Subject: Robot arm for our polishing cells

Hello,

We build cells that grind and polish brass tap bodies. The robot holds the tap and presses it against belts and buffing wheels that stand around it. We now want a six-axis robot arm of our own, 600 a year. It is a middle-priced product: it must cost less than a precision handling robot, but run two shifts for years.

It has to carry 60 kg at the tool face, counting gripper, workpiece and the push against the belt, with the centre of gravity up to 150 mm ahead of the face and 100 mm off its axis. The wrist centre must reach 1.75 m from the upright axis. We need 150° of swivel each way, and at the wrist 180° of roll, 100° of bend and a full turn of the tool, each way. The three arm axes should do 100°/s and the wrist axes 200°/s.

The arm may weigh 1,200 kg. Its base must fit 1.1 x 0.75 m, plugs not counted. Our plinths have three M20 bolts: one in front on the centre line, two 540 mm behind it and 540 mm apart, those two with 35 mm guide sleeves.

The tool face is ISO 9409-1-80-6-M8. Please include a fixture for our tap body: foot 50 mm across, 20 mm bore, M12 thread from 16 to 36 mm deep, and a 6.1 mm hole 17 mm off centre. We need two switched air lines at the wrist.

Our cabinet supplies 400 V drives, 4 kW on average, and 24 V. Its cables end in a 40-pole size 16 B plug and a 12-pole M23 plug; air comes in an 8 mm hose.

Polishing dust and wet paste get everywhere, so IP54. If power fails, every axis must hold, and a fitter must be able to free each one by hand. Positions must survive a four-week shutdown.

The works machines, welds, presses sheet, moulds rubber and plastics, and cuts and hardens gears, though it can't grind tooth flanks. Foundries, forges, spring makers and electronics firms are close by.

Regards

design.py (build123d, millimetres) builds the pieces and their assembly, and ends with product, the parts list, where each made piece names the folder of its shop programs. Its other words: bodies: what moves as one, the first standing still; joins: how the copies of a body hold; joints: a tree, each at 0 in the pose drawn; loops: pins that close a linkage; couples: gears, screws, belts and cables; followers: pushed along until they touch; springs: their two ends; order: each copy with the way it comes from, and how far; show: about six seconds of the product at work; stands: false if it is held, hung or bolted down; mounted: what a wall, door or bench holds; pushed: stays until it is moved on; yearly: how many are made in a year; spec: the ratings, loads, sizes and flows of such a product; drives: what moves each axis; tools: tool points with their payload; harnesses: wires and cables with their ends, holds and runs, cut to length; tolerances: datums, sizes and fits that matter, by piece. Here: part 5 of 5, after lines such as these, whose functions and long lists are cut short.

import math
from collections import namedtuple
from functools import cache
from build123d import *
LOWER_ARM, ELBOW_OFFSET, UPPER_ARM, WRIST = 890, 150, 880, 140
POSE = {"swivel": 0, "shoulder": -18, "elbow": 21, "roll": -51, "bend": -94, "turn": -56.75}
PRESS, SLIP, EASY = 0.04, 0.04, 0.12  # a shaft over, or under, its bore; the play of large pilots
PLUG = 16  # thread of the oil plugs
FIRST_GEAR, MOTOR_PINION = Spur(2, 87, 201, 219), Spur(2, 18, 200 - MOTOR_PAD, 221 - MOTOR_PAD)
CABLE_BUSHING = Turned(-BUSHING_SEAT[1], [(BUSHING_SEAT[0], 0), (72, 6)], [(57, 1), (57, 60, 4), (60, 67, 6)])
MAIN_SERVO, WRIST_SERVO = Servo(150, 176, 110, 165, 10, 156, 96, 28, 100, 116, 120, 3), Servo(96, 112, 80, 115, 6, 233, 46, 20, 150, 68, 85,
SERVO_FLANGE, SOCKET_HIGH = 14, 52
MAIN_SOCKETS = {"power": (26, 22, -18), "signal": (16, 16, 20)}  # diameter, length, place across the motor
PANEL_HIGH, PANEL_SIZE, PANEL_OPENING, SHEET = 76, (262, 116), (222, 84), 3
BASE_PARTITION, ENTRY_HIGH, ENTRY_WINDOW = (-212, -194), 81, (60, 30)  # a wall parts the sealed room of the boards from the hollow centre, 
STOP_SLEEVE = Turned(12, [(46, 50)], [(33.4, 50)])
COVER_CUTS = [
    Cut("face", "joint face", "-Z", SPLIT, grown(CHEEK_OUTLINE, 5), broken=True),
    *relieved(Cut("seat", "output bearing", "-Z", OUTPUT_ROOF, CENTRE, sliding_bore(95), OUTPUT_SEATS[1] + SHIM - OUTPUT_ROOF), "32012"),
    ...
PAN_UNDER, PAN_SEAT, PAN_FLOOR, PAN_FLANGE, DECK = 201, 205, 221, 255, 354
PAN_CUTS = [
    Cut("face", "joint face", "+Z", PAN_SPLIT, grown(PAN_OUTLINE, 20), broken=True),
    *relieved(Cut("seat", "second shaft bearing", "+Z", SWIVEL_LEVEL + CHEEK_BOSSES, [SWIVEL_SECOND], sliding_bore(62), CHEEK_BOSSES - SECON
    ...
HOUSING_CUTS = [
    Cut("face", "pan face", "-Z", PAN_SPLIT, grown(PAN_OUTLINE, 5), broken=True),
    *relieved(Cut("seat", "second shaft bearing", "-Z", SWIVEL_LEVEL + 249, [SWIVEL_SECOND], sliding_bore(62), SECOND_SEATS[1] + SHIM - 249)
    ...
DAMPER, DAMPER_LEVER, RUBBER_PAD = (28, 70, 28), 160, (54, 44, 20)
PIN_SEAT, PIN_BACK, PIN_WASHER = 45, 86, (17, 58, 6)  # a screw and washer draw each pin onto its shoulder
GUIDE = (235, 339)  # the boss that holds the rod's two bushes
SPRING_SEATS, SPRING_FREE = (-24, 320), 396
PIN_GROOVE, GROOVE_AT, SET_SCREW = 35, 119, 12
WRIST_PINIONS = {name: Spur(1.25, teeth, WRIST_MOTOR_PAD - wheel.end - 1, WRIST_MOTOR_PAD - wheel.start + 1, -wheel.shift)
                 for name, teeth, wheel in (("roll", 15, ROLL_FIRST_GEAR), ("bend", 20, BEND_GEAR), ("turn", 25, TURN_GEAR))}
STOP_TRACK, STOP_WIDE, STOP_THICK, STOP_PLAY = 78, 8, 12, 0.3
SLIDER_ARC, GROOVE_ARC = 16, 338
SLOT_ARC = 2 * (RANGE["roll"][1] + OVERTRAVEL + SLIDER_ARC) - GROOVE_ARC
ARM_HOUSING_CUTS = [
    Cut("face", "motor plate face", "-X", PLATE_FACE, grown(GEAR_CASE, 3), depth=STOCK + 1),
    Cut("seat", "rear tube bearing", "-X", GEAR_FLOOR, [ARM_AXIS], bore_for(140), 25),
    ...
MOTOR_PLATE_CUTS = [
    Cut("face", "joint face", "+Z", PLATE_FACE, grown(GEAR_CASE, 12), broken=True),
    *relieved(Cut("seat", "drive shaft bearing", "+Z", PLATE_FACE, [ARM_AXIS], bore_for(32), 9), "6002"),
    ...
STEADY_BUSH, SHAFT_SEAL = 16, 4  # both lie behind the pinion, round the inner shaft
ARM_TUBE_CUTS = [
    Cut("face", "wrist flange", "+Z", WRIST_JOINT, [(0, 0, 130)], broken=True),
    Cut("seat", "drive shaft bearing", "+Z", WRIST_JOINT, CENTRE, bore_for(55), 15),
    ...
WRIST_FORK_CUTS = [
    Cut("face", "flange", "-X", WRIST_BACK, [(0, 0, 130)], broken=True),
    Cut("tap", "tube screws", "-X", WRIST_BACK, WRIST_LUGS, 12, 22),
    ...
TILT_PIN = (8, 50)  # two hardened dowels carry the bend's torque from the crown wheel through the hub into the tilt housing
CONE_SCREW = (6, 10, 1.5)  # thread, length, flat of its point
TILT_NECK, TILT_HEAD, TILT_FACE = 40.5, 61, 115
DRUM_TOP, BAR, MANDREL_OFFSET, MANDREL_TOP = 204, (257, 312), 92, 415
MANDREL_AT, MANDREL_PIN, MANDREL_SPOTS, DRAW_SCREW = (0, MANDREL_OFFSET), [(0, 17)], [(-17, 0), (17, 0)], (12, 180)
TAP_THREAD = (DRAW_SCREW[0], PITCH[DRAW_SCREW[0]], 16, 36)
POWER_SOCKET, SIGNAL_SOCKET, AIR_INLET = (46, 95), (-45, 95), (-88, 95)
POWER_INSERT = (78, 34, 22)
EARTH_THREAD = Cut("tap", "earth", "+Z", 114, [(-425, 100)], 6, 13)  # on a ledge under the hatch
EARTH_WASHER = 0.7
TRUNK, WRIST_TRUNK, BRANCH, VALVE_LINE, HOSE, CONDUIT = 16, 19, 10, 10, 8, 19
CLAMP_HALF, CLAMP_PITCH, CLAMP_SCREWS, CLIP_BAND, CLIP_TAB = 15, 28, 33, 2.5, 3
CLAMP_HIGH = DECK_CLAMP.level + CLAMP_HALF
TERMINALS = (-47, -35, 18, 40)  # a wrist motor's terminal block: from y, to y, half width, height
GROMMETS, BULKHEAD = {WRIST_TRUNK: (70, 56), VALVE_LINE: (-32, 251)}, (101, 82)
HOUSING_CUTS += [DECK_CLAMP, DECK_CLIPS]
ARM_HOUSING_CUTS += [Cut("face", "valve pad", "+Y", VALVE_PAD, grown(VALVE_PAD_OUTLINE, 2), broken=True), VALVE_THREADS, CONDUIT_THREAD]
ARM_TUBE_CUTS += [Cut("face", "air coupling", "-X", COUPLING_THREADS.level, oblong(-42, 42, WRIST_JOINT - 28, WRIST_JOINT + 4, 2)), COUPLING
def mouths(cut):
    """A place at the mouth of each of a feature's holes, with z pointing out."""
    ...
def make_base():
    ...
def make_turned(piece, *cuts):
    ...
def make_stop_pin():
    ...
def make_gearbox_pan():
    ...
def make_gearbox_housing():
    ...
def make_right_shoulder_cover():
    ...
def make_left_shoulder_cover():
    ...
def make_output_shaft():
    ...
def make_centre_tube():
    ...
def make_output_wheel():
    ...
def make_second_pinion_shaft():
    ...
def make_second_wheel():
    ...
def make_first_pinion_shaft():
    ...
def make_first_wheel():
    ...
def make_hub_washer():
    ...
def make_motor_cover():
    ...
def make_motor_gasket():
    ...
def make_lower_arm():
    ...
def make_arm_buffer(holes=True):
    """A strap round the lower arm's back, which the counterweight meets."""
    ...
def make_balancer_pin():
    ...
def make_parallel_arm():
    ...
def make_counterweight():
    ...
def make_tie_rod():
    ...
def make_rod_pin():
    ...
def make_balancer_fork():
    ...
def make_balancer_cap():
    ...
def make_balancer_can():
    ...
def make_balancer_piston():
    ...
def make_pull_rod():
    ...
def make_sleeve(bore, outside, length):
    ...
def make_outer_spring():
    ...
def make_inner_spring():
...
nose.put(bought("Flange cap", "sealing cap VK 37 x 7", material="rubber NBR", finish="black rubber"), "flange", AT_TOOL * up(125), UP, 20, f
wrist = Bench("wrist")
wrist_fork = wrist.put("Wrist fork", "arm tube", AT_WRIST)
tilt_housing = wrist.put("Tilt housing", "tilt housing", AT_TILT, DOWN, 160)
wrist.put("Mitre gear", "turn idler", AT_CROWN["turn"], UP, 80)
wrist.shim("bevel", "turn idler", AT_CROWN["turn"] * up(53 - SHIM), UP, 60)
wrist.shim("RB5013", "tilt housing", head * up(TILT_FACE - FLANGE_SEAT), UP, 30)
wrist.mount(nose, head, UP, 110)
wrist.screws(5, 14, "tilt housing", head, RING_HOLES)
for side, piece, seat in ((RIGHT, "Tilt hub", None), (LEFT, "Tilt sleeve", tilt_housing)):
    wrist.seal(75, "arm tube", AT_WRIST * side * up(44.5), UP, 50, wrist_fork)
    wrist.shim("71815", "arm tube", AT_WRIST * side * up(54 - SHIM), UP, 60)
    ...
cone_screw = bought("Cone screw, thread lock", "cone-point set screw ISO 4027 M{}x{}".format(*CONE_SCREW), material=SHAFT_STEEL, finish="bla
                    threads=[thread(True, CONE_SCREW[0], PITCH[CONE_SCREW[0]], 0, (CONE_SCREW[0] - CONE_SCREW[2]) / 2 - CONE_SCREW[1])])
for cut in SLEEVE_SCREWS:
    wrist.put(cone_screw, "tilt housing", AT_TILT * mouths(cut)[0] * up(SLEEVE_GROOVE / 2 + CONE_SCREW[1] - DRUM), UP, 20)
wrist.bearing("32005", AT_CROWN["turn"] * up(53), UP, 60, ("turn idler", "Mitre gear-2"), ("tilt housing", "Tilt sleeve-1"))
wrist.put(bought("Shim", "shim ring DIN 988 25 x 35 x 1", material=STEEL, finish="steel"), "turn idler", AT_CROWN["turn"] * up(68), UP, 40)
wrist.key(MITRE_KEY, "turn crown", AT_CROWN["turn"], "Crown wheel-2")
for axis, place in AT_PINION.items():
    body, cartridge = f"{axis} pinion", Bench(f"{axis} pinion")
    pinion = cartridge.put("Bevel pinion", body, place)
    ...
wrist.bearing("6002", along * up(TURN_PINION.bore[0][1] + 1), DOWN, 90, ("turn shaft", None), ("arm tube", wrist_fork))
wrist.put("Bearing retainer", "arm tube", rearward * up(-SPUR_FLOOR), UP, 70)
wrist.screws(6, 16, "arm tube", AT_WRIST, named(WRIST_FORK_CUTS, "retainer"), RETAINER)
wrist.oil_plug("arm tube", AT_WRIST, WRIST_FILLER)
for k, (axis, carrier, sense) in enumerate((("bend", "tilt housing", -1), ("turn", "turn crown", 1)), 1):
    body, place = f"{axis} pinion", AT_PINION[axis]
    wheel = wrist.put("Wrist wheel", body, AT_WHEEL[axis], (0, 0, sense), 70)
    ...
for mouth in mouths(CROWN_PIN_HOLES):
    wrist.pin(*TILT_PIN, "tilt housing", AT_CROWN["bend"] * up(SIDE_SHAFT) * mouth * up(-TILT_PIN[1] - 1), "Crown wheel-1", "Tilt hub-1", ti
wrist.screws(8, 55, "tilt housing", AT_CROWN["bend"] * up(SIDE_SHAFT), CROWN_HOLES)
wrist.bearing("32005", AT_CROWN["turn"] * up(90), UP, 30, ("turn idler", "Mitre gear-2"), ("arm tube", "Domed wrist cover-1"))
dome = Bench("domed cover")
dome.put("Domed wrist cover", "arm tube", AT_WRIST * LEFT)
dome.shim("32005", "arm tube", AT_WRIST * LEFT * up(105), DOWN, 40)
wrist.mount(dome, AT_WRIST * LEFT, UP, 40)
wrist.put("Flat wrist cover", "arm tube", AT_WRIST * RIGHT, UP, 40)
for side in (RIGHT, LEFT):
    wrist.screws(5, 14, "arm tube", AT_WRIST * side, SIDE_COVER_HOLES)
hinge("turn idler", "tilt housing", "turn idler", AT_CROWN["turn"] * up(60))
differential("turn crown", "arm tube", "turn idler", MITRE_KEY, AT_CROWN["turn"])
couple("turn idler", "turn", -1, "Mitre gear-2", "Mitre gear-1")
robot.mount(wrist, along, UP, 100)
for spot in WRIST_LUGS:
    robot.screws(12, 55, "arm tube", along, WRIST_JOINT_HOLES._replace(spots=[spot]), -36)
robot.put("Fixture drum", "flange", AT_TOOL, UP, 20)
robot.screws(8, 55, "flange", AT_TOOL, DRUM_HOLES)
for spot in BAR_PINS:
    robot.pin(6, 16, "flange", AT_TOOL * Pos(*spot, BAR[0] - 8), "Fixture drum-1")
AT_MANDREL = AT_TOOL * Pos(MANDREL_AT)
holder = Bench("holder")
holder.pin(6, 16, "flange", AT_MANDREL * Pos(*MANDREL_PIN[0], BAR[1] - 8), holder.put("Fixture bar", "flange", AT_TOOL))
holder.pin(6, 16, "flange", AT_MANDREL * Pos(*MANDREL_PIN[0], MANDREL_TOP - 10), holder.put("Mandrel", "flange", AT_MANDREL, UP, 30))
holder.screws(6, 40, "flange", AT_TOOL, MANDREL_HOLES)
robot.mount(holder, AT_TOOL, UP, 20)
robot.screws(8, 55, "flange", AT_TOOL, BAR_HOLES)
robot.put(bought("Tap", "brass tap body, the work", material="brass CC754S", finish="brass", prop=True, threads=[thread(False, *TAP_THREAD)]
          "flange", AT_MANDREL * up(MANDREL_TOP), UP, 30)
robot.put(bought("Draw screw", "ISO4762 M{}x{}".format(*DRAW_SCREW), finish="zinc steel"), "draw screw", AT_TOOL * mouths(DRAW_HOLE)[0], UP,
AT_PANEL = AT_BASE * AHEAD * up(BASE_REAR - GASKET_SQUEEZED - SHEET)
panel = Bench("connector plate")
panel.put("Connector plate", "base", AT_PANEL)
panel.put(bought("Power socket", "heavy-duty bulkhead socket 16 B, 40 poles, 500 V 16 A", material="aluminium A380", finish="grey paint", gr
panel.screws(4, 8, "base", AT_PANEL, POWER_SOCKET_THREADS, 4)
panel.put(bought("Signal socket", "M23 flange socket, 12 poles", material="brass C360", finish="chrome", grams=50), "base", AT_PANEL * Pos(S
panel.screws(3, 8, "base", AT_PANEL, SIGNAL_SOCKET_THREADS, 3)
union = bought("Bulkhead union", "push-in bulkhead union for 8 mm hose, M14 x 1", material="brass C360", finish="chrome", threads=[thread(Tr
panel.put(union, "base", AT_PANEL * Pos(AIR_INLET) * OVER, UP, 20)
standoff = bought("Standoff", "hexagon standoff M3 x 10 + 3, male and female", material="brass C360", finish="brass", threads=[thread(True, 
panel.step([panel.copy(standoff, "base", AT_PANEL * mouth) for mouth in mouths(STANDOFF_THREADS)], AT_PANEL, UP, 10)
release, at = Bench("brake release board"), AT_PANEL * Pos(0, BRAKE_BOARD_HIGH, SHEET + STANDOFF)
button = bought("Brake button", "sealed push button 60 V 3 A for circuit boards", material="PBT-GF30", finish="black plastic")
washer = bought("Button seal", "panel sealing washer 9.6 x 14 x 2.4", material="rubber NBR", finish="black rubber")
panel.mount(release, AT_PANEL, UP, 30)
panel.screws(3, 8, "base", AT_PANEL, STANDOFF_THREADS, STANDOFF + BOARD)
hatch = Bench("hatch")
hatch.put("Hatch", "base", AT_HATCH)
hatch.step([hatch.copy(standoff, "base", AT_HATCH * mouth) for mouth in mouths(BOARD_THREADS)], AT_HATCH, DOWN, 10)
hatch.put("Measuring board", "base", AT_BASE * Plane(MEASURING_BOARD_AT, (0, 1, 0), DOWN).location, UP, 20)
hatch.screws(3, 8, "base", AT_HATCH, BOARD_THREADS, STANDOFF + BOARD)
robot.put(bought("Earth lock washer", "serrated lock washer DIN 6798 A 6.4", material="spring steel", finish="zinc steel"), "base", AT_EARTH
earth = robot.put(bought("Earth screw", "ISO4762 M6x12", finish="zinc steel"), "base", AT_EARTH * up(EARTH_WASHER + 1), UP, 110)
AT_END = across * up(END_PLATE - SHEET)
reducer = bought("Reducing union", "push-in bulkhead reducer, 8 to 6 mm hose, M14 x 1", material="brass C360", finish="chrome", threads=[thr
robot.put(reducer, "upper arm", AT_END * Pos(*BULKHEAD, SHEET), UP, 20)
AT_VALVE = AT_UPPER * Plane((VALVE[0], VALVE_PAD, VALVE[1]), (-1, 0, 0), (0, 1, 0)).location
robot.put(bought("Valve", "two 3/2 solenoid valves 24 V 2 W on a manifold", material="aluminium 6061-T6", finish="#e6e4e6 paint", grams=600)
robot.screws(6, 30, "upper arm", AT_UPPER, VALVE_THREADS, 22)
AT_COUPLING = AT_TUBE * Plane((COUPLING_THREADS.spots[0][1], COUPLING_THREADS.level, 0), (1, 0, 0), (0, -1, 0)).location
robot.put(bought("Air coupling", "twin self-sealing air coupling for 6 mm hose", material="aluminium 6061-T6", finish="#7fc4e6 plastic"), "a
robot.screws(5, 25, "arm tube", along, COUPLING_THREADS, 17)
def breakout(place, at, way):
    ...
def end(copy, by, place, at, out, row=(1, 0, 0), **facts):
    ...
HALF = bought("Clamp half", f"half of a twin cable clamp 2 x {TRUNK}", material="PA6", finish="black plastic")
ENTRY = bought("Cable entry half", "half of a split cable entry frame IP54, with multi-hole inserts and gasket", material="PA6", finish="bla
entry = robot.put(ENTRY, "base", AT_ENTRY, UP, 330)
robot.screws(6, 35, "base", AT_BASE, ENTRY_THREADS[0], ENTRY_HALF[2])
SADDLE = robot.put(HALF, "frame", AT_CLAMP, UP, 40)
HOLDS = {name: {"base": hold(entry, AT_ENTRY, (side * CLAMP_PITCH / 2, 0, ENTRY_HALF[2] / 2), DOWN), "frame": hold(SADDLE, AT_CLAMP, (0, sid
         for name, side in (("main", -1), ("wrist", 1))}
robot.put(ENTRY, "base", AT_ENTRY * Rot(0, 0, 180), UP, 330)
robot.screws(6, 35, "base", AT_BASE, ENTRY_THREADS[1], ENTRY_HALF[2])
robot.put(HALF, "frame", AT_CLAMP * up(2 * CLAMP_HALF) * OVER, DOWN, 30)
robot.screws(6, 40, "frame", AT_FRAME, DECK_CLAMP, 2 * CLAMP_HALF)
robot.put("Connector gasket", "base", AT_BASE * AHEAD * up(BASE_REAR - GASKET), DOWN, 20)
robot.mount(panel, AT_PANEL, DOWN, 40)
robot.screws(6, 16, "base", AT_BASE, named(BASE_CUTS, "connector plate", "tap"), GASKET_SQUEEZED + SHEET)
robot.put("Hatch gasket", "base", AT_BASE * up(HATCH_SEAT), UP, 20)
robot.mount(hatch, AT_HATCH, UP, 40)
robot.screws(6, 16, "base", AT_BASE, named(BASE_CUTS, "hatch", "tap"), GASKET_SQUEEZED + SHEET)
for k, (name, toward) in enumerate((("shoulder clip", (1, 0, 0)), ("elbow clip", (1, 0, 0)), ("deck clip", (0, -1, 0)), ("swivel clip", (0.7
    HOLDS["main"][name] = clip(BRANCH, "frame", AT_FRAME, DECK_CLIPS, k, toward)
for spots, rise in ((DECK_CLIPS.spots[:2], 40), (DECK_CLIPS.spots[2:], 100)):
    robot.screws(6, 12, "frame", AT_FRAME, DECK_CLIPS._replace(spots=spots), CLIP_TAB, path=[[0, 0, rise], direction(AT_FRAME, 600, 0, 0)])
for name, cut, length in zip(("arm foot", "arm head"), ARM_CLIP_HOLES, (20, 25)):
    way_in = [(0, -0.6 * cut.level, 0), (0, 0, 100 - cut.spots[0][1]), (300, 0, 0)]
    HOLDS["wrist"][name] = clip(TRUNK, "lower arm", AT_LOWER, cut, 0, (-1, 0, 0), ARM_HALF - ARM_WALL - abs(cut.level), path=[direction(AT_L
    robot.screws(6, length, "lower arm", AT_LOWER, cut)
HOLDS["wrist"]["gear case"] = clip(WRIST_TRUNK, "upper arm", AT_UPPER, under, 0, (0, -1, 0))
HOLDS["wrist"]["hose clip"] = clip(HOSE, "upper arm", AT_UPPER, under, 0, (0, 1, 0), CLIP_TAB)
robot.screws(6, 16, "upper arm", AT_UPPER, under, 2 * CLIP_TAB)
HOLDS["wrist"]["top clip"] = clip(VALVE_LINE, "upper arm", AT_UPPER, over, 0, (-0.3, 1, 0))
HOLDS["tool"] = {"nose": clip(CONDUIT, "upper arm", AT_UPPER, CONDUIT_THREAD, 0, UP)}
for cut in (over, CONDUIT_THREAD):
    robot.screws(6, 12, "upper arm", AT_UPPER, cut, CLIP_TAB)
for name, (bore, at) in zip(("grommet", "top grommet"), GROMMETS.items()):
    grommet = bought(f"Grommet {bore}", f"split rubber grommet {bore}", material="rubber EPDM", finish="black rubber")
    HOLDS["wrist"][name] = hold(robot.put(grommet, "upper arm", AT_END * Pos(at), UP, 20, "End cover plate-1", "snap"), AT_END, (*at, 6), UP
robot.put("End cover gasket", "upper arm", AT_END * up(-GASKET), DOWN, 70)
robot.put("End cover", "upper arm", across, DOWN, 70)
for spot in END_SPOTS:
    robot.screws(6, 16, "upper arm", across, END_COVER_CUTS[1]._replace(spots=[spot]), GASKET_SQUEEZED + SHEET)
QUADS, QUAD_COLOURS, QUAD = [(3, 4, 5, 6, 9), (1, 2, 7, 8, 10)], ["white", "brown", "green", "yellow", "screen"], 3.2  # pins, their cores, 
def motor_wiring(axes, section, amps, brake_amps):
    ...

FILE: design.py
def base_wiring(name, axes, side, brakes):
    """The ends of one harness in the base, and its runs from them up through axis 1."""
    y, z = side * CLAMP_PITCH / 2, ENTRY_HIGH
    ends = {"power": end("Power socket-1", "ferrule", AT_PANEL, (POWER_SOCKET[0] - 9, POWER_SOCKET[1] + side * 9, POWER_INSERT[2]), UP, pitch=4.6),
            "brakes": {"board": "Brake release board-1", "ref": brakes, "keyed": "labelled, and cut to length"},
            **{f"{axis} input": {"board": "Measuring board-1", "ref": f"J{list(POSE).index(axis) + 1}", "keyed": "numbered"} for axis in axes}}
    HOLDS[name]["fan"] = breakout(AT_BASE, (-275, y, z), (1, 0, 0))
    return ends, [*([e, "fan"] if "input" in e else braided(e, "fan") for e in ends), braided("fan", "base", *way(AT_BASE, (-60, y, z), (0, y, z + 55), (0, y, CLAMP_HIGH - 40), (50, y, CLAMP_HIGH)), "frame")]


def way(place, *points):
    return [point(place, *p) for p in points]


def braided(*via, cover="braid"):
    return {"via": list(via), "cover": cover}


def cut_to_length(runs, own=()):
    """Writes each free length after the end or hold that it starts from."""
    lengths = FREE_LENGTHS | dict(own)
    for run in runs:
        via = run["via"] if isinstance(run, dict) else run
        stops = [stop for stop in via if isinstance(stop, str)]
        for a, b in zip(stops, stops[1:]):
            via.insert(via.index(a) + 1, lengths[f"{a} to {b}"])
    return runs


FREE_LENGTHS = {
    "power to fan": 260, "brakes to fan": 245, "swivel input to fan": 175, "shoulder input to fan": 160, "elbow input to fan": 148,
    "roll input to fan": 150, "bend input to fan": 140, "turn input to fan": 135, "air in to fan": 290, "user to fan": 270, "fan to base": 50, "base to frame": 740,
    "frame to shoulder clip": 225, "frame to elbow clip": 190, "frame to deck clip": 290, "deck clip to swivel clip": 176,
    "swivel clip to swivel power": 140, "swivel clip to swivel signal": 160, "shoulder clip to shoulder power": 275, "shoulder clip to shoulder signal": 275,
    "elbow clip to elbow power": 290, "elbow clip to elbow signal": 265,
    "frame to arm foot": 680, "arm foot to arm head": 375, "arm head to gear case": 400, "arm head to hose clip": 405, "hose clip to air out": 275, "gear case to grommet": 280,
    "grommet to roll power": 255, "grommet to roll signal": 245, "grommet to bend power": 185, "grommet to bend signal": 190,
    "grommet to turn power": 132, "grommet to turn signal": 110, "grommet to top grommet": 300, "valve feed to top grommet": 285,
    "top grommet to top clip": 305, "top clip to valve fan": 165, "valve fan to valve air": 84, "valve fan to valve coils": 85,
    "power to brakes": 85, "power to earth": 160, "socket to board": 190,
    "valve A to nose": 44, "valve B to nose": 44, "nose to cuff": 740, "cuff to wrist A": 37, "cuff to wrist B": 37}
MAIN_AXES, WRIST_AXES = list(POSE)[:3], list(POSE)[3:]
ends, runs = base_wiring("main", MAIN_AXES, -1, "J2")
for axis in MAIN_AXES:
    for (use, (_, length, y)), plug in zip(MAIN_SOCKETS.items(), ("M23 6", "M12 12")):
        ends[f"{axis} {use}"] = end(MOTORS[axis][0], plug, AT_MOTOR[axis], (MAIN_SERVO.square / 2 + length, y, SOCKET_HIGH), (1, 0, 0), UP)
        runs.append(braided(f"{axis} clip", f"{axis} {use}", cover="sleeve"))
runs += [braided("frame", *way(AT_FRAME, *points), *clips, cover="sleeve") for points, clips in (
    ([(205, -5, 430)], ["shoulder clip"]), ([(200, -30, 430)], ["elbow clip"]), ([(195, -60, 460), (150, -90, 410)], ["deck clip", "swivel clip"]))]
wires, cables = motor_wiring(MAIN_AXES, 2.5, 9, 0.75)
HARNESSES = [{"name": "Axes 1 to 3", "after": SADDLE, "ends": ends, "holds": HOLDS["main"], "runs": cut_to_length(runs), "wires": wires, "cables": cables}]

ends, runs = base_wiring("wrist", WRIST_AXES, 1, "J3")
for axis in WRIST_AXES:
    for use, plug, x in (("power", "Mini-Fit 2x3", -9), ("signal", "Micro-Fit 2x5", 9)):
        ends[f"{axis} {use}"] = end(MOTORS[axis][0], plug, AT_MOTOR[axis], (x, TERMINALS[1], WRIST_SERVO.length + TERMINALS[3] - 7), (0, 1, 0), keyed="cut to length")
        runs.append(braided("grommet", f"{axis} {use}"))
ends |= {"air in": end("Bulkhead union-1", "fitting", AT_PANEL, (*AIR_INLET, 9), UP), "air out": end("Reducing union-1", "fitting", AT_END, (*BULKHEAD, SHEET + 16), UP),
         "valve feed": end("Reducing union-1", "fitting", AT_END, (*BULKHEAD, SHEET - 9), DOWN), "valve air": end("Valve-1", "fitting", AT_VALVE, (60, 30, 11), (1, 0, 0), UP),
         "user": end("Signal socket-1", "solder", AT_PANEL, (SIGNAL_SOCKET[0], SIGNAL_SOCKET[1] - 4, 16), UP, pitch=3),
         "valve coils": end("Valve-1", "M8 3", AT_VALVE, (52, 16, 11), (1, 0, 0), UP)}
runs += [["air in", "fan"], ["user", "fan"],
         braided("frame", *way(AT_FRAME, (250, 14, 520), (260, 10, 680)), *way(AT_LOWER, (85, -10, 185)), "arm foot", "arm head",
                 *way(AT_LOWER, (20, 18, 800), (-50, 11, 850)), "gear case", cover="sleeve"),
         braided("gear case", "grommet", cover="conduit 14"),  # the bundle is taped up to the conduit's bore at both ends, so that clip and grommet grip it
         ["arm head", *way(AT_LOWER, (20, 31, 820), (-50, 30, 875)), "hose clip", "air out"], ["grommet", "top grommet"], ["valve feed", "top grommet"],
         braided("top grommet", "top clip", *way(AT_UPPER, (-40, 45, 280)), "valve fan", cover="white braid"), ["valve fan", "valve air"], ["valve fan", "valve coils"]]
HOLDS["wrist"]["valve fan"] = breakout(AT_UPPER, (-18, 85, 235), (0.3, 0.6, -0.8))
wires, cables = motor_wiring(WRIST_AXES, 0.5, 3.2, 0.46)
cables += [{"kind": "blue PU hose 8x5.5", "d": HOSE, "from": "air in", "to": "air out"}, {"kind": "white PU hose 6x4", "d": 6, "from": "valve feed", "to": "valve air"},
           {"kind": "3x0.25 grey PTFE robot cable", "d": QUAD, "from": "user", "to": "valve coils",
            "cores": [[net, str(pin), str(pin), colour, 0.1] for pin, (net, colour) in enumerate((("VALVE1", "brown"), ("VALVE2", "black"), ("USER0V", "blue")), 1)]}]
HARNESSES.append({"name": "Axes 4 to 6", "after": SADDLE, "ends": ends, "holds": HOLDS["wrist"], "runs": cut_to_length(runs, {"base to frame": 760}), "wires": wires, "cables": cables})

HARNESSES += [
    {"name": "Brake supply", "after": SADDLE, "holds": {}, "runs": cut_to_length([["power", "brakes"], ["power", "earth"]]),
     "ends": {"power": end("Power socket-1", "ferrule", AT_PANEL, (POWER_SOCKET[0] + 31, POWER_SOCKET[1], POWER_INSERT[2]), UP, (0, 1, 0), pitch=4.6),
              "brakes": {"board": "Brake release board-1", "ref": "J1"},
              "earth": end(earth, "ring M6", AT_BASE, (*EARTH_THREAD.spots[0], EARTH_THREAD.level + EARTH_WASHER), (0, -1, 0), UP)},
     "wires": [["+24V", "power.1", "brakes.1", "1 mm2 red", 3.6], ["GND", "power.2", "brakes.2", "1 mm2 blue", 3.6],
               ["RELEASE", "power.3", "brakes.3", "1 mm2 white", 3.6], ["PE", "power.4", "earth.1", "2.5 mm2 green-yellow"]]},
    {"name": "Measuring link", "after": SADDLE, "holds": {}, "runs": cut_to_length([["socket", "board"]]),
     "ends": {"socket": end("Signal socket-1", "solder", AT_PANEL, (SIGNAL_SOCKET[0], SIGNAL_SOCKET[1] + 4, 16), UP, pitch=3), "board": {"board": "Measuring board-1", "ref": "J7"}},
     "cables": [{"kind": "4x0.25 screened cable", "d": 4.4, "from": "socket", "to": "board",
                 "cores": [[net, str(pin), str(pin), colour, 0.3] for pin, (net, colour) in enumerate((("+24V", "brown"), ("GND", "white"), ("LINK_A", "green"), ("LINK_B", "yellow")), 1)]}]},
    {"name": "Tool air", "after": SADDLE, "holds": HOLDS["tool"],
     "ends": {**{f"valve {k}": end("Valve-1", "fitting", AT_VALVE, (-60, y, 11), (-1, 0, 0), UP) for k, y in (("A", 9), ("B", 21))},
              **{f"wrist {k}": end("Air coupling-1", "fitting", AT_COUPLING, (-19, y, 11), (-1, 0, 0), UP) for k, y in (("A", -6), ("B", 6))}},
     "runs": cut_to_length([["valve A", "nose"], ["valve B", "nose"], ["cuff", "wrist A"], ["cuff", "wrist B"], braided(
         "nose", *way(AT_UPPER, (312, 75, 162), (443, 25, 226), (490, -60, 205), (480, -110, 140), (430, -150, 170), (470, -100, 235)), "cuff", cover="conduit 14")]),
     "cables": [{"kind": "black PU hose 6x4", "d": 6, "from": f"valve {k}", "to": f"wrist {k}"} for k in "AB"]}]
HOLDS["tool"]["cuff"] = breakout(AT_COUPLING, (-55, 0, 11), (1, 0, 0))

# ================================================================ Motion
PITCHING = Rot(-90, 0, 0)  # z along the link's y
GEAR_JOINTS, JOINTS = JOINTS, []
# The elbow's angle counts from the lower arm. The controller keeps the crank (shoulder plus elbow) between -30 and 135 degrees.
# Stops lie just beyond both ends of the swivel, the shoulder, the elbow and the roll, and beyond the crank's -30.
hinge("swivel", "base", "frame", AT_BASE * up(PAN_SEAT))
hinge("shoulder", "frame", "lower arm", AT_SHOULDER * PITCHING, after={"elbow": 40 - POSE["elbow"]})
hinge("elbow", "lower arm", "upper arm", AT_UPPER * PITCHING, after={"shoulder": 60})
hinge("roll", "upper arm", "arm tube", along)
hinge("bend", "arm tube", "tilt housing", AT_WRIST * PITCHING)
hinge("turn", "tilt housing", "flange", AT_TOOL * up(TILT_FACE))
hinge("crank", "frame", "parallel arm", AT_SHOULDER * PITCHING)
hinge("rod pivot", "parallel arm", "tie rod", AT_PIVOTS[0])
hinge("trunnions", "frame", "balancer", AT_CAN * PITCHING)
hinge("roll stop", "upper arm", "roll stop", AT_ROLL_STOP * up(STOP_THICK / 2), range=[side * (SLOT_ARC - SLIDER_ARC) / 2 for side in (-1, 1)])
JOINTS.append({"name": "balancer stroke", "type": "slide", "on": "balancer", "moves": "pull rod", "at": point(AT_CAN, 0, 0, GUIDE[1]), "axis": direction(AT_CAN, *UP), "range": [-11, 142]})
DRAW_TURNS = 10
JOINTS.append({"name": "draw screw", "type": "screw", "on": "flange", "moves": "draw screw", "at": point(AT_MANDREL, 0, 0, MANDREL_TOP), "axis": direction(AT_MANDREL, *DOWN),
               "pitch": TAP_THREAD[1], "range": [0, 360 * DRAW_TURNS], "comes_out": True})


def drive(axis, rated, peak, speed, **facts):
    return {"joint": axis, "by": MOTORS[axis], "rated": rated, "peak": peak, "speed": speed, "brake": True, **facts}


def bored_true(cuts, dowels=0.06, seats=0.06):
    """Dowel holes and bearing seats lie within a zone round their places; the diamond pins and the picked pinions take that up."""
    return {"features": [{"at": point(mouth, 0, 0, -cut.depth / 2), "d": cut.d, "position": dowels if cut.name == "dowels" else seats}
                         for cut in cuts if cut.name == "dowels" or cut.kind == "seat" and "bearing" in cut.name for mouth in mouths(cut)]}


def copies(piece, shape):
    return [place * shape for place in PLACES[piece]]


if __name__ == "__main__":
    assembly = Compound(children=[
        PLACES["Gearbox housing"][0] * make_gearbox_housing(),  # Gearbox housing-1
        PLACES["Centre tube"][0] * make_centre_tube(),  # Centre tube-1
        *copies("Output wheel", make_output_wheel()),  # Output wheel
        *copies("Screw M16x45, thread lock", make_screw(16, 45)),  # Screw M16x45, thread lock
        *copies("Second pinion shaft", make_second_pinion_shaft()),  # Second pinion shaft
        *copies("Key 10x8x22", make_key(10, 8, 22)),  # Key 10x8x22
        *copies("Second wheel", make_second_wheel()),  # Second wheel
        *copies("First pinion shaft", make_first_pinion_shaft()),  # First pinion shaft
        *copies("Key 8x7x16", make_key(8, 7, 16)),  # Key 8x7x16
        *copies("First wheel", make_first_wheel()),  # First wheel
        *copies("Shim 50x62", make_shim(50, 62)),  # Shim 50x62
        *copies("Shim 30x42", make_shim(30, 42)),  # Shim 30x42
        *copies("Bearing 33206 inner ring", make_inner_ring("33206")),  # Bearing 33206 inner ring
        *copies("Bearing 33206 outer ring", make_outer_ring("33206")),  # Bearing 33206 outer ring
        *copies("Bearing 32004 inner ring", make_inner_ring("32004")),  # Bearing 32004 inner ring
        *copies("Bearing 32004 outer ring", make_outer_ring("32004")),  # Bearing 32004 outer ring
        PLACES["Lip seal 70"][0] * make_seal(70),  # Lip seal 70-1
        *copies("Dowel 10x24", make_pin(10, 24)),  # Dowel 10x24
        *copies("Diamond pin", make_diamond_pin()),  # Diamond pin
        PLACES["Gearbox pan"][0] * make_gearbox_pan(),  # Gearbox pan-1
        *copies("Screw M12x35, thread lock", make_screw(12, 35)),  # Screw M12x35, thread lock
        *copies("Oil plug", make_socket_head(PLUG, 12, 21, 5, 8)),  # Oil plug
        *copies("Lip seal 130", make_seal(130)),  # Lip seal 130
        PLACES["Bearing XR210 inner ring"][0] * make_inner_ring("XR210"),  # Bearing XR210 inner ring-1
        PLACES["Bearing XR210 outer ring"][0] * make_outer_ring("XR210"),  # Bearing XR210 outer ring-1
        *copies("Screw M12x45, thread lock", make_screw(12, 45)),  # Screw M12x45, thread lock
        PLACES["Base"][0] * make_base(),  # Base-1
        PLACES["Stop pin"][0] * make_stop_pin(),  # Stop pin-1
        PLACES["Stop buffer"][0] * make_turned(STOP_SLEEVE),  # Stop buffer-1
        *copies("Screw M12x55, thread lock", make_screw(12, 55)),  # Screw M12x55, thread lock
        *copies("Screw M16x55, thread lock", make_screw(16, 55)),  # Screw M16x55, thread lock
        *copies("Bearing 32926 inner ring", make_inner_ring("32926")),  # Bearing 32926 inner ring
        *copies("Bearing 32926 outer ring", make_outer_ring("32926")),  # Bearing 32926 outer ring
        *copies("Output shaft", make_output_shaft()),  # Output shaft
        *copies("Bearing 32012 inner ring", make_inner_ring("32012")),  # Bearing 32012 inner ring
        *copies("Bearing 32012 outer ring", make_outer_ring("32012")),  # Bearing 32012 outer ring
        *copies("Shim 75x95", make_shim(75, 95)),  # Shim 75x95
        PLACES["Left shoulder cover"][0] * make_left_shoulder_cover(),  # Left shoulder cover-1
        *copies("Screw M10x35, thread lock", make_screw(10, 35)),  # Screw M10x35, thread lock
        *copies("Main motor stator", make_servo_stator(MAIN_SERVO)),  # Main motor stator
        *copies("Main motor rotor", make_servo_rotor(MAIN_SERVO, MOTOR_PINION)),  # Main motor rotor
        *copies("Main brake magnet", make_brake_magnet(MAIN_SERVO)),  # Main brake magnet
        *copies("Main brake disc", make_brake_disc(MAIN_SERVO)),  # Main brake disc
        *copies("Main resolver stator", make_resolver_stator(MAIN_SERVO)),  # Main resolver stator
        *copies("Main resolver rotor", make_resolver_rotor(MAIN_SERVO)),  # Main resolver rotor
        *copies("Main O-ring", make_o_ring(MAIN_SERVO)),  # Main O-ring
        *copies("Screw M10x30, thread lock", make_screw(10, 30)),  # Screw M10x30, thread lock
        *copies("Motor cover", make_motor_cover()),  # Motor cover
        *copies("Screw M6x35, thread lock", make_screw(6, 35)),  # Screw M6x35, thread lock
        PLACES["Right shoulder cover"][0] * make_right_shoulder_cover(),  # Right shoulder cover-1
        PLACES["Filler plug"][0] * make_socket_head(PLUG, 12, 21, 5, 8),  # Filler plug-1
        PLACES["Breather plug"][0] * make_socket_head(PLUG, 12, 21, 5, 8),  # Breather plug-1
        PLACES["Lower arm"][0] * make_lower_arm(),  # Lower arm-1
        PLACES["Parallel arm"][0] * make_parallel_arm(),  # Parallel arm-1
        *copies("Counterweight", make_counterweight()),  # Counterweight
        *copies("Screw M16x130, thread lock", make_screw(16, 130)),  # Screw M16x130, thread lock
        *copies("Rod pin", make_rod_pin()),  # Rod pin
        PLACES["Bearing 61926 inner ring"][0] * make_inner_ring("61926"),  # Bearing 61926 inner ring-1
        PLACES["Bearing 61926 outer ring"][0] * make_outer_ring("61926"),  # Bearing 61926 outer ring-1

        PLACES["Arm buffer"][0] * make_arm_buffer(),  # Arm buffer-1
        *copies("Buffer spacer", make_sleeve(8.4, 11, 12)),  # Buffer spacer
        *copies("Washer M8", make_sleeve(8.4, 16, 1.6)),  # Washer M8
        *copies("Screw M8x25, thread lock", make_screw(8, 25)),  # Screw M8x25, thread lock
        *copies("Rubber pad", make_rubber_pad(RUBBER_PAD)),  # Rubber pad
        *copies("Screw M8x20, thread lock", make_screw(8, 20)),  # Screw M8x20, thread lock
        *copies("Hub washer", make_hub_washer()),  # Hub washer
        *copies("Screw M16x70, thread lock", make_screw(16, 70)),  # Screw M16x70, thread lock
        PLACES["Balancer fork"][0] * make_balancer_fork(),  # Balancer fork-1
        PLACES["Arm housing"][0] * make_arm_housing(),  # Arm housing-1
        *copies("Bearing 32920 inner ring", make_inner_ring("32920")),  # Bearing 32920 inner ring
        *copies("Bearing 32920 outer ring", make_outer_ring("32920")),  # Bearing 32920 outer ring
        PLACES["Lip seal 110"][0] * make_seal(110),  # Lip seal 110-1
        PLACES["Arm tube"][0] * make_arm_tube(),  # Arm tube-1
        PLACES["Arm spindle"][0] * make_arm_spindle(),  # Arm spindle-1
        *copies("Bearing 6006 inner ring", make_inner_ring("6006")),  # Bearing 6006 inner ring
        *copies("Bearing 6006 outer ring", make_outer_ring("6006")),  # Bearing 6006 outer ring
        *copies("Bearing NJ203 inner ring", make_inner_ring("NJ203")),  # Bearing NJ203 inner ring
        *copies("Bearing NJ203 outer ring", make_outer_ring("NJ203")),  # Bearing NJ203 outer ring
        PLACES["Shim 100x120"][0] * make_shim(100, 120),  # Shim 100x120-1
        PLACES["Roll wheel"][0] * make_roll_wheel(),  # Roll wheel-1
        *copies("Screw M8x35, thread lock", make_screw(8, 35)),  # Screw M8x35, thread lock
        PLACES["Roll pinion shaft"][0] * make_roll_pinion_shaft(),  # Roll pinion shaft-1
        PLACES["Key 5x5x12"][0] * make_key(5, 5, 12),  # Key 5x5x12-1
        PLACES["Roll first wheel"][0] * make_roll_first_wheel(),  # Roll first wheel-1
        PLACES["Bend drive shaft"][0] * make_bend_drive_shaft(),  # Bend drive shaft-1
        PLACES["Drive shaft seal"][0] * make_sleeve(15, 22, SHAFT_SEAL),  # Drive shaft seal-1
        PLACES["Steady bush"][0] * make_sleeve(15 + SLIP, 22 + PRESS, STEADY_BUSH),  # Steady bush-1
        PLACES["Bend pinion"][0] * make_bend_pinion(),  # Bend pinion-1
        PLACES["Bend wheel"][0] * make_bend_wheel(),  # Bend wheel-1
        PLACES["Turn drive shaft"][0] * make_turn_drive_shaft(),  # Turn drive shaft-1
        PLACES["Key 5x5x16"][0] * make_key(5, 5, 16),  # Key 5x5x16-1
        PLACES["Turn wheel"][0] * make_turn_wheel(),  # Turn wheel-1
        PLACES["Turn pinion"][0] * make_turn_pinion(),  # Turn pinion-1
        PLACES["Dowel 6x22"][0] * make_pin(6, 22),  # Dowel 6x22-1
        *copies("Bearing 6002 inner ring", make_inner_ring("6002")),  # Bearing 6002 inner ring
        *copies("Bearing 6002 outer ring", make_outer_ring("6002")),  # Bearing 6002 outer ring
        PLACES["Motor plate"][0] * make_motor_plate(),  # Motor plate-1
        *copies("Wrist motor stator", make_servo_stator(WRIST_SERVO)),  # Wrist motor stator
        PLACES["Roll motor rotor"][0] * make_servo_rotor(WRIST_SERVO, WRIST_PINIONS["roll"]),  # Roll motor rotor-1
        *copies("Wrist brake magnet", make_brake_magnet(WRIST_SERVO)),  # Wrist brake magnet
        *copies("Wrist brake disc", make_brake_disc(WRIST_SERVO)),  # Wrist brake disc
        *copies("Wrist resolver stator", make_resolver_stator(WRIST_SERVO)),  # Wrist resolver stator
        *copies("Wrist resolver rotor", make_resolver_rotor(WRIST_SERVO)),  # Wrist resolver rotor
        *copies("Wrist O-ring", make_o_ring(WRIST_SERVO)),  # Wrist O-ring
        *copies("Screw M6x25, thread lock", make_screw(6, 25)),  # Screw M6x25, thread lock
        PLACES["Bend motor rotor"][0] * make_servo_rotor(WRIST_SERVO, WRIST_PINIONS["bend"]),  # Bend motor rotor-1
        PLACES["Turn motor rotor"][0] * make_servo_rotor(WRIST_SERVO, WRIST_PINIONS["turn"]),  # Turn motor rotor-1
        PLACES["End cover plate"][0] * make_end_cover_plate(),  # End cover plate-1
        *copies("Screw M6x12, thread lock", make_screw(6, 12)),  # Screw M6x12, thread lock
        *copies("Bearing 32009 inner ring", make_inner_ring("32009")),  # Bearing 32009 inner ring
        *copies("Bearing 32009 outer ring", make_outer_ring("32009")),  # Bearing 32009 outer ring
        *copies("Shim 45x55", make_shim(45, 55)),  # Shim 45x55
        *copies("Elbow shaft", make_elbow_shaft()),  # Elbow shaft
        *copies("Elbow cap", make_sealing_cap(90, 10)),  # Elbow cap
        PLACES["Tie rod"][0] * make_tie_rod(),  # Tie rod-1
        *copies("Bearing 22207 inner ring", make_inner_ring("22207")),  # Bearing 22207 inner ring
        *copies("Bearing 22207 outer ring", make_outer_ring("22207")),  # Bearing 22207 outer ring
        *copies("Lock nut M35", make_lock_nut(35)),  # Lock nut M35
        PLACES["Balancer can"][0] * make_balancer_can(),  # Balancer can-1
        *copies("Plain bush", make_sleeve(28, 32, 15)),  # Plain bush
        PLACES["Inner spring"][0] * make_inner_spring(),  # Inner spring-1
        PLACES["Outer spring"][0] * make_outer_spring(),  # Outer spring-1
        PLACES["Pull rod"][0] * make_pull_rod(),  # Pull rod-1
        PLACES["Balancer piston"][0] * make_balancer_piston(),  # Balancer piston-1
        PLACES["Balancer cap"][0] * make_balancer_cap(),  # Balancer cap-1
        PLACES["Rod end"][0] * make_rod_end(),  # Rod end-1
        PLACES["Rod end ball"][0] * make_rod_end_ball(),  # Rod end ball-1
        PLACES["Jam nut"][0] * make_jam_nut(),  # Jam nut-1
        PLACES["Trunnion pin"][0] * make_trunnion_pin(),  # Trunnion pin-1
        *copies("Set screw M8x12, thread lock", make_set_screw(8, SET_SCREW)),  # Set screw M8x12, thread lock
        PLACES["Inner trunnion pin"][0] * make_inner_trunnion_pin(),  # Inner trunnion pin-1
        PLACES["Balancer pin"][0] * make_balancer_pin(),  # Balancer pin-1
        PLACES["Tool flange"][0] * make_tool_flange(),  # Tool flange-1
        PLACES["Bearing ring"][0] * make_bearing_ring(),  # Bearing ring-1
        PLACES["Lip seal 65"][0] * make_seal(65),  # Lip seal 65-1
        PLACES["Bearing RB5013 inner ring"][0] * make_inner_ring("RB5013"),  # Bearing RB5013 inner ring-1
        PLACES["Bearing RB5013 outer ring"][0] * make_outer_ring("RB5013"),  # Bearing RB5013 outer ring-1
        PLACES["Lock nut M50"][0] * make_lock_nut(50),  # Lock nut M50-1
        PLACES["Bearing NA4909 inner ring"][0] * make_inner_ring("NA4909"),  # Bearing NA4909 inner ring-1
        PLACES["Bearing NA4909 outer ring"][0] * make_outer_ring("NA4909"),  # Bearing NA4909 outer ring-1
        *copies("Mitre gear", make_mitre_gear()),  # Mitre gear
        *copies("End washer", make_sleeve(8.4, 34, 3)),  # End washer
        PLACES["Flange cap"][0] * make_sealing_cap(37, 7),  # Flange cap-1
        PLACES["Wrist fork"][0] * make_wrist_fork(),  # Wrist fork-1
        PLACES["Tilt housing"][0] * make_tilt_housing(),  # Tilt housing-1
        *copies("Screw M5x14, thread lock", make_screw(5, 14)),  # Screw M5x14, thread lock
        *copies("Lip seal 75", make_seal(75)),  # Lip seal 75
        *copies("Bearing 71815 inner ring", make_inner_ring("71815")),  # Bearing 71815 inner ring
        *copies("Bearing 71815 outer ring", make_outer_ring("71815")),  # Bearing 71815 outer ring
        PLACES["Tilt hub"][0] * make_tilt_hub(),  # Tilt hub-1
        PLACES["Tilt sleeve"][0] * make_tilt_sleeve(),  # Tilt sleeve-1
        *copies("Bearing 32005 inner ring", make_inner_ring("32005")),  # Bearing 32005 inner ring
        *copies("Bearing 32005 outer ring", make_outer_ring("32005")),  # Bearing 32005 outer ring
        PLACES["Shim"][0] * make_sleeve(25.1, 35, 1),  # Shim-1
        *copies("Bevel pinion", make_bevel_pinion()),  # Bevel pinion
        *copies("Pinion spacer", make_pinion_spacer()),  # Pinion spacer
        *copies("Key 8x7x32", make_key(8, 7, 32)),  # Key 8x7x32
        PLACES["Bearing retainer"][0] * make_bearing_retainer(),  # Bearing retainer-1
        *copies("Screw M6x16, thread lock", make_screw(6, 16)),  # Screw M6x16, thread lock
        *copies("Wrist wheel", make_wrist_wheel()),  # Wrist wheel
        *copies("Crown wheel", make_crown_wheel()),  # Crown wheel
        *copies("Screw M8x55, thread lock", make_screw(8, 55)),  # Screw M8x55, thread lock
        PLACES["Flat wrist cover"][0] * make_flat_wrist_cover(),  # Flat wrist cover-1
        PLACES["Domed wrist cover"][0] * make_domed_wrist_cover(),  # Domed wrist cover-1
        PLACES["Dowel 8x16"][0] * make_pin(8, 16),  # Dowel 8x16-1
        PLACES["Fixture drum"][0] * make_fixture_drum(),  # Fixture drum-1
        PLACES["Fixture bar"][0] * make_fixture_bar(),  # Fixture bar-1
        PLACES["Mandrel"][0] * make_mandrel(),  # Mandrel-1
        PLACES["Tap"][0] * make_tap(),  # Tap-1
        PLACES["Connector plate"][0] * make_connector_plate(),  # Connector plate-1
        PLACES["Power socket"][0] * make_power_socket(),  # Power socket-1
        *copies("Screw M4x8, thread lock", make_screw(4, 8)),  # Screw M4x8, thread lock
        PLACES["Signal socket"][0] * make_signal_socket(),  # Signal socket-1
        *copies("Screw M3x8, thread lock", make_screw(3, 8)),  # Screw M3x8, thread lock
        PLACES["Bulkhead union"][0] * make_bulkhead_union(),  # Bulkhead union-1
        *copies("Standoff", make_standoff()),  # Standoff
        PLACES["Brake release board"][0] * make_brake_release_board(),  # Brake release board-1
        *copies("Brake button", make_brake_button()),  # Brake button
        PLACES["Connector gasket"][0] * make_connector_gasket(),  # Connector gasket-1
        PLACES["Hatch"][0] * make_hatch(),  # Hatch-1
        PLACES["Measuring board"][0] * make_measuring_board(),  # Measuring board-1
        PLACES["Hatch gasket"][0] * make_hatch_gasket(),  # Hatch gasket-1
        PLACES["Earth lock washer"][0] * make_sleeve(6.4, 11, EARTH_WASHER),  # Earth lock washer-1
        PLACES["Earth screw"][0] * make_screw(6, 12),  # Earth screw-1
        PLACES["Reducing union"][0] * make_bulkhead_union(),  # Reducing union-1
        PLACES["Valve"][0] * make_valve(),  # Valve-1
        *copies("Screw M6x30, thread lock", make_screw(6, 30)),  # Screw M6x30, thread lock
        PLACES["Air coupling"][0] * make_air_coupling(),  # Air coupling-1
        *copies("Screw M5x25, thread lock", make_screw(5, 25)),  # Screw M5x25, thread lock
        *copies("Clamp half", make_clamp_half()),  # Clamp half
        *copies("Screw M6x40, thread lock", make_screw(6, 40)),  # Screw M6x40, thread lock
        *copies("Cable clip 10", make_cable_clip(10)),  # Cable clip 10
        *copies("Cable clip 16", make_cable_clip(16)),  # Cable clip 16
        PLACES["Screw M6x20, thread lock"][0] * make_screw(6, 20),  # Screw M6x20, thread lock-1
        *copies("Cable clip 19", make_cable_clip(19)),  # Cable clip 19
        PLACES["Cable clip 8"][0] * make_cable_clip(8),  # Cable clip 8-1
        PLACES["Grommet 19"][0] * make_grommet(19),  # Grommet 19-1
        PLACES["Grommet 10"][0] * make_grommet(10),  # Grommet 10-1
        PLACES["End cover gasket"][0] * make_end_cover_gasket(),  # End cover gasket-1
        PLACES["End cover"][0] * make_end_cover(),  # End cover-1
        PLACES["Floor plate"][0] * make_floor_plate(),  # Floor plate-1
        *copies("Button screw", make_socket_head(6, 12, 10.5, 3.3, 4)),  # Button screw
        *copies("Cable bushing", make_turned(CABLE_BUSHING)),  # Cable bushing
        *copies("Motor gasket", make_motor_gasket()),  # Motor gasket
        *copies("Pin washer", make_sleeve(*PIN_WASHER)),  # Pin washer
        *copies("Damper", make_rubber_pad(DAMPER)),  # Damper
        *copies("Pad screw, thread lock", make_pad_screw()),  # Pad screw, thread lock
        *copies("Lip seal 30", make_seal(30)),  # Lip seal 30
        *copies("Circlip 30", make_circlip(30)),  # Circlip 30
        PLACES["Circlip 15"][0] * make_circlip(15),  # Circlip 15-1
        PLACES["Roll stop"][0] * make_roll_stop(),  # Roll stop-1
        *copies("Lip seal 55", make_seal(55)),  # Lip seal 55
        PLACES["Circlip 20"][0] * make_circlip(20),  # Circlip 20-1
        PLACES["Jacking plug"][0] * make_set_screw(PLUG, 8),  # Jacking plug-1
        *copies("Shim 25x35", make_shim(25, 35)),  # Shim 25x35
        *copies("Shim 37x47", make_shim(37, 47)),  # Shim 37x47
        *copies("Shim 85x95", make_shim(85, 95)),  # Shim 85x95
        PLACES["Shim 72x80"][0] * make_shim(72, 80),  # Shim 72x80-1
        *copies("Cone screw, thread lock", make_set_screw(*CONE_SCREW)),  # Cone screw, thread lock
        *copies("Dowel 8x50", make_pin(*TILT_PIN)),  # Dowel 8x50
        *copies("Dowel 6x16", make_pin(6, 16)),  # Dowel 6x16
        PLACES["Draw screw"][0] * make_screw(*DRAW_SCREW),  # Draw screw-1
        *copies("Button seal", make_sleeve(9.6, 14, 2.4)),  # Button seal
        *copies("Cable entry half", make_entry_half()),  # Cable entry half
    ])

product = {
    "name": "Six-axis polishing robot arm, 60 kg",
    "yearly": 600,
    "pieces": PIECES,
    "bodies": BODIES,
    "joins": JOINS,
    "joints": JOINTS + GEAR_JOINTS,
    "loops": [{"between": ["tie rod", "upper arm"], "at": point(AT_PIVOTS[1], 0, 0, 0), "axis": direction(AT_PIVOTS[1], *UP)},
              {"between": ["pull rod", "lower arm"], "at": point(AT_EYE, 0, 0, 0), "axis": direction(AT_EYE, 0, 1, 0)}, *LOOPS],
    "couples": COUPLES,
    "followers": [{"joint": "roll stop", "between": ["Roll stop-1", "Roll wheel-1"], "pushed": True}],
    "springs": [{"copy": spring, "from": ["pull rod", point(AT_CAN, 0, 0, SPRING_SEATS[0])], "to": ["balancer", point(AT_CAN, 0, 0, SPRING_SEATS[1])]}
                for spring in ("Outer spring-1", "Inner spring-1")],
    # Motor torque times ratio, less losses; the drive limits the turn's current. The balancer takes up to 1,700 N m off the shoulder.
    # The turn's motor follows the roll too
    "drives": [drive("swivel", 2050, 5000, 150), drive("shoulder", 2050, 5000, 120), drive("elbow", 2050, 5000, 120, **{"with": "shoulder"}),
               drive("roll", 250, 650, 225), drive("bend", 240, 600, 250, **{"with": "roll"}), drive("turn", 130, 260, 330, **{"with": "bend"})],
    "tools": [{"on": "Tool flange-1", "at": point(AT_TOOL, 0, 0, WRIST), "payload_kg": 60}],
    "tolerances": {piece: bored_true(*bores) for piece, *bores in (
        ("Gearbox housing", HOUSING_CUTS, 0.08, 0.1), ("Gearbox pan", PAN_CUTS), ("Right shoulder cover", COVER_CUTS),
        ("Left shoulder cover", [cut._replace(spots=[(-u, *rest) for u, *rest in cut.spots]) for cut in COVER_CUTS]),
        ("Arm housing", ARM_HOUSING_CUTS), ("Motor plate", MOTOR_PLATE_CUTS), ("Arm tube", ARM_TUBE_CUTS), ("Wrist fork", WRIST_FORK_CUTS))},
    "harnesses": HARNESSES,
    "order": robot.steps,
    "show": [{"move": dict(zip(POSE, angles)), "seconds": seconds} for *angles, seconds in (
        (35, 38, -8, 55, 60, 0, 1.3), (35, 38, -18, 55, 130, 180, 1), (35, 38, -4, 120, 70, -60, 1.2), (-55, 50, -25, 20, 70, 90, 1.4), (0, 0, 0, 0, 0, 0, 1.4))],
    "stands": False,
    "mounted": ["Base-1"],
    "spec": {"grams": 1047000, "volts": 400, "watts": 4000, "ip": 54},  # 1,040 kg of robot and 7 kg of fixture and tap
}
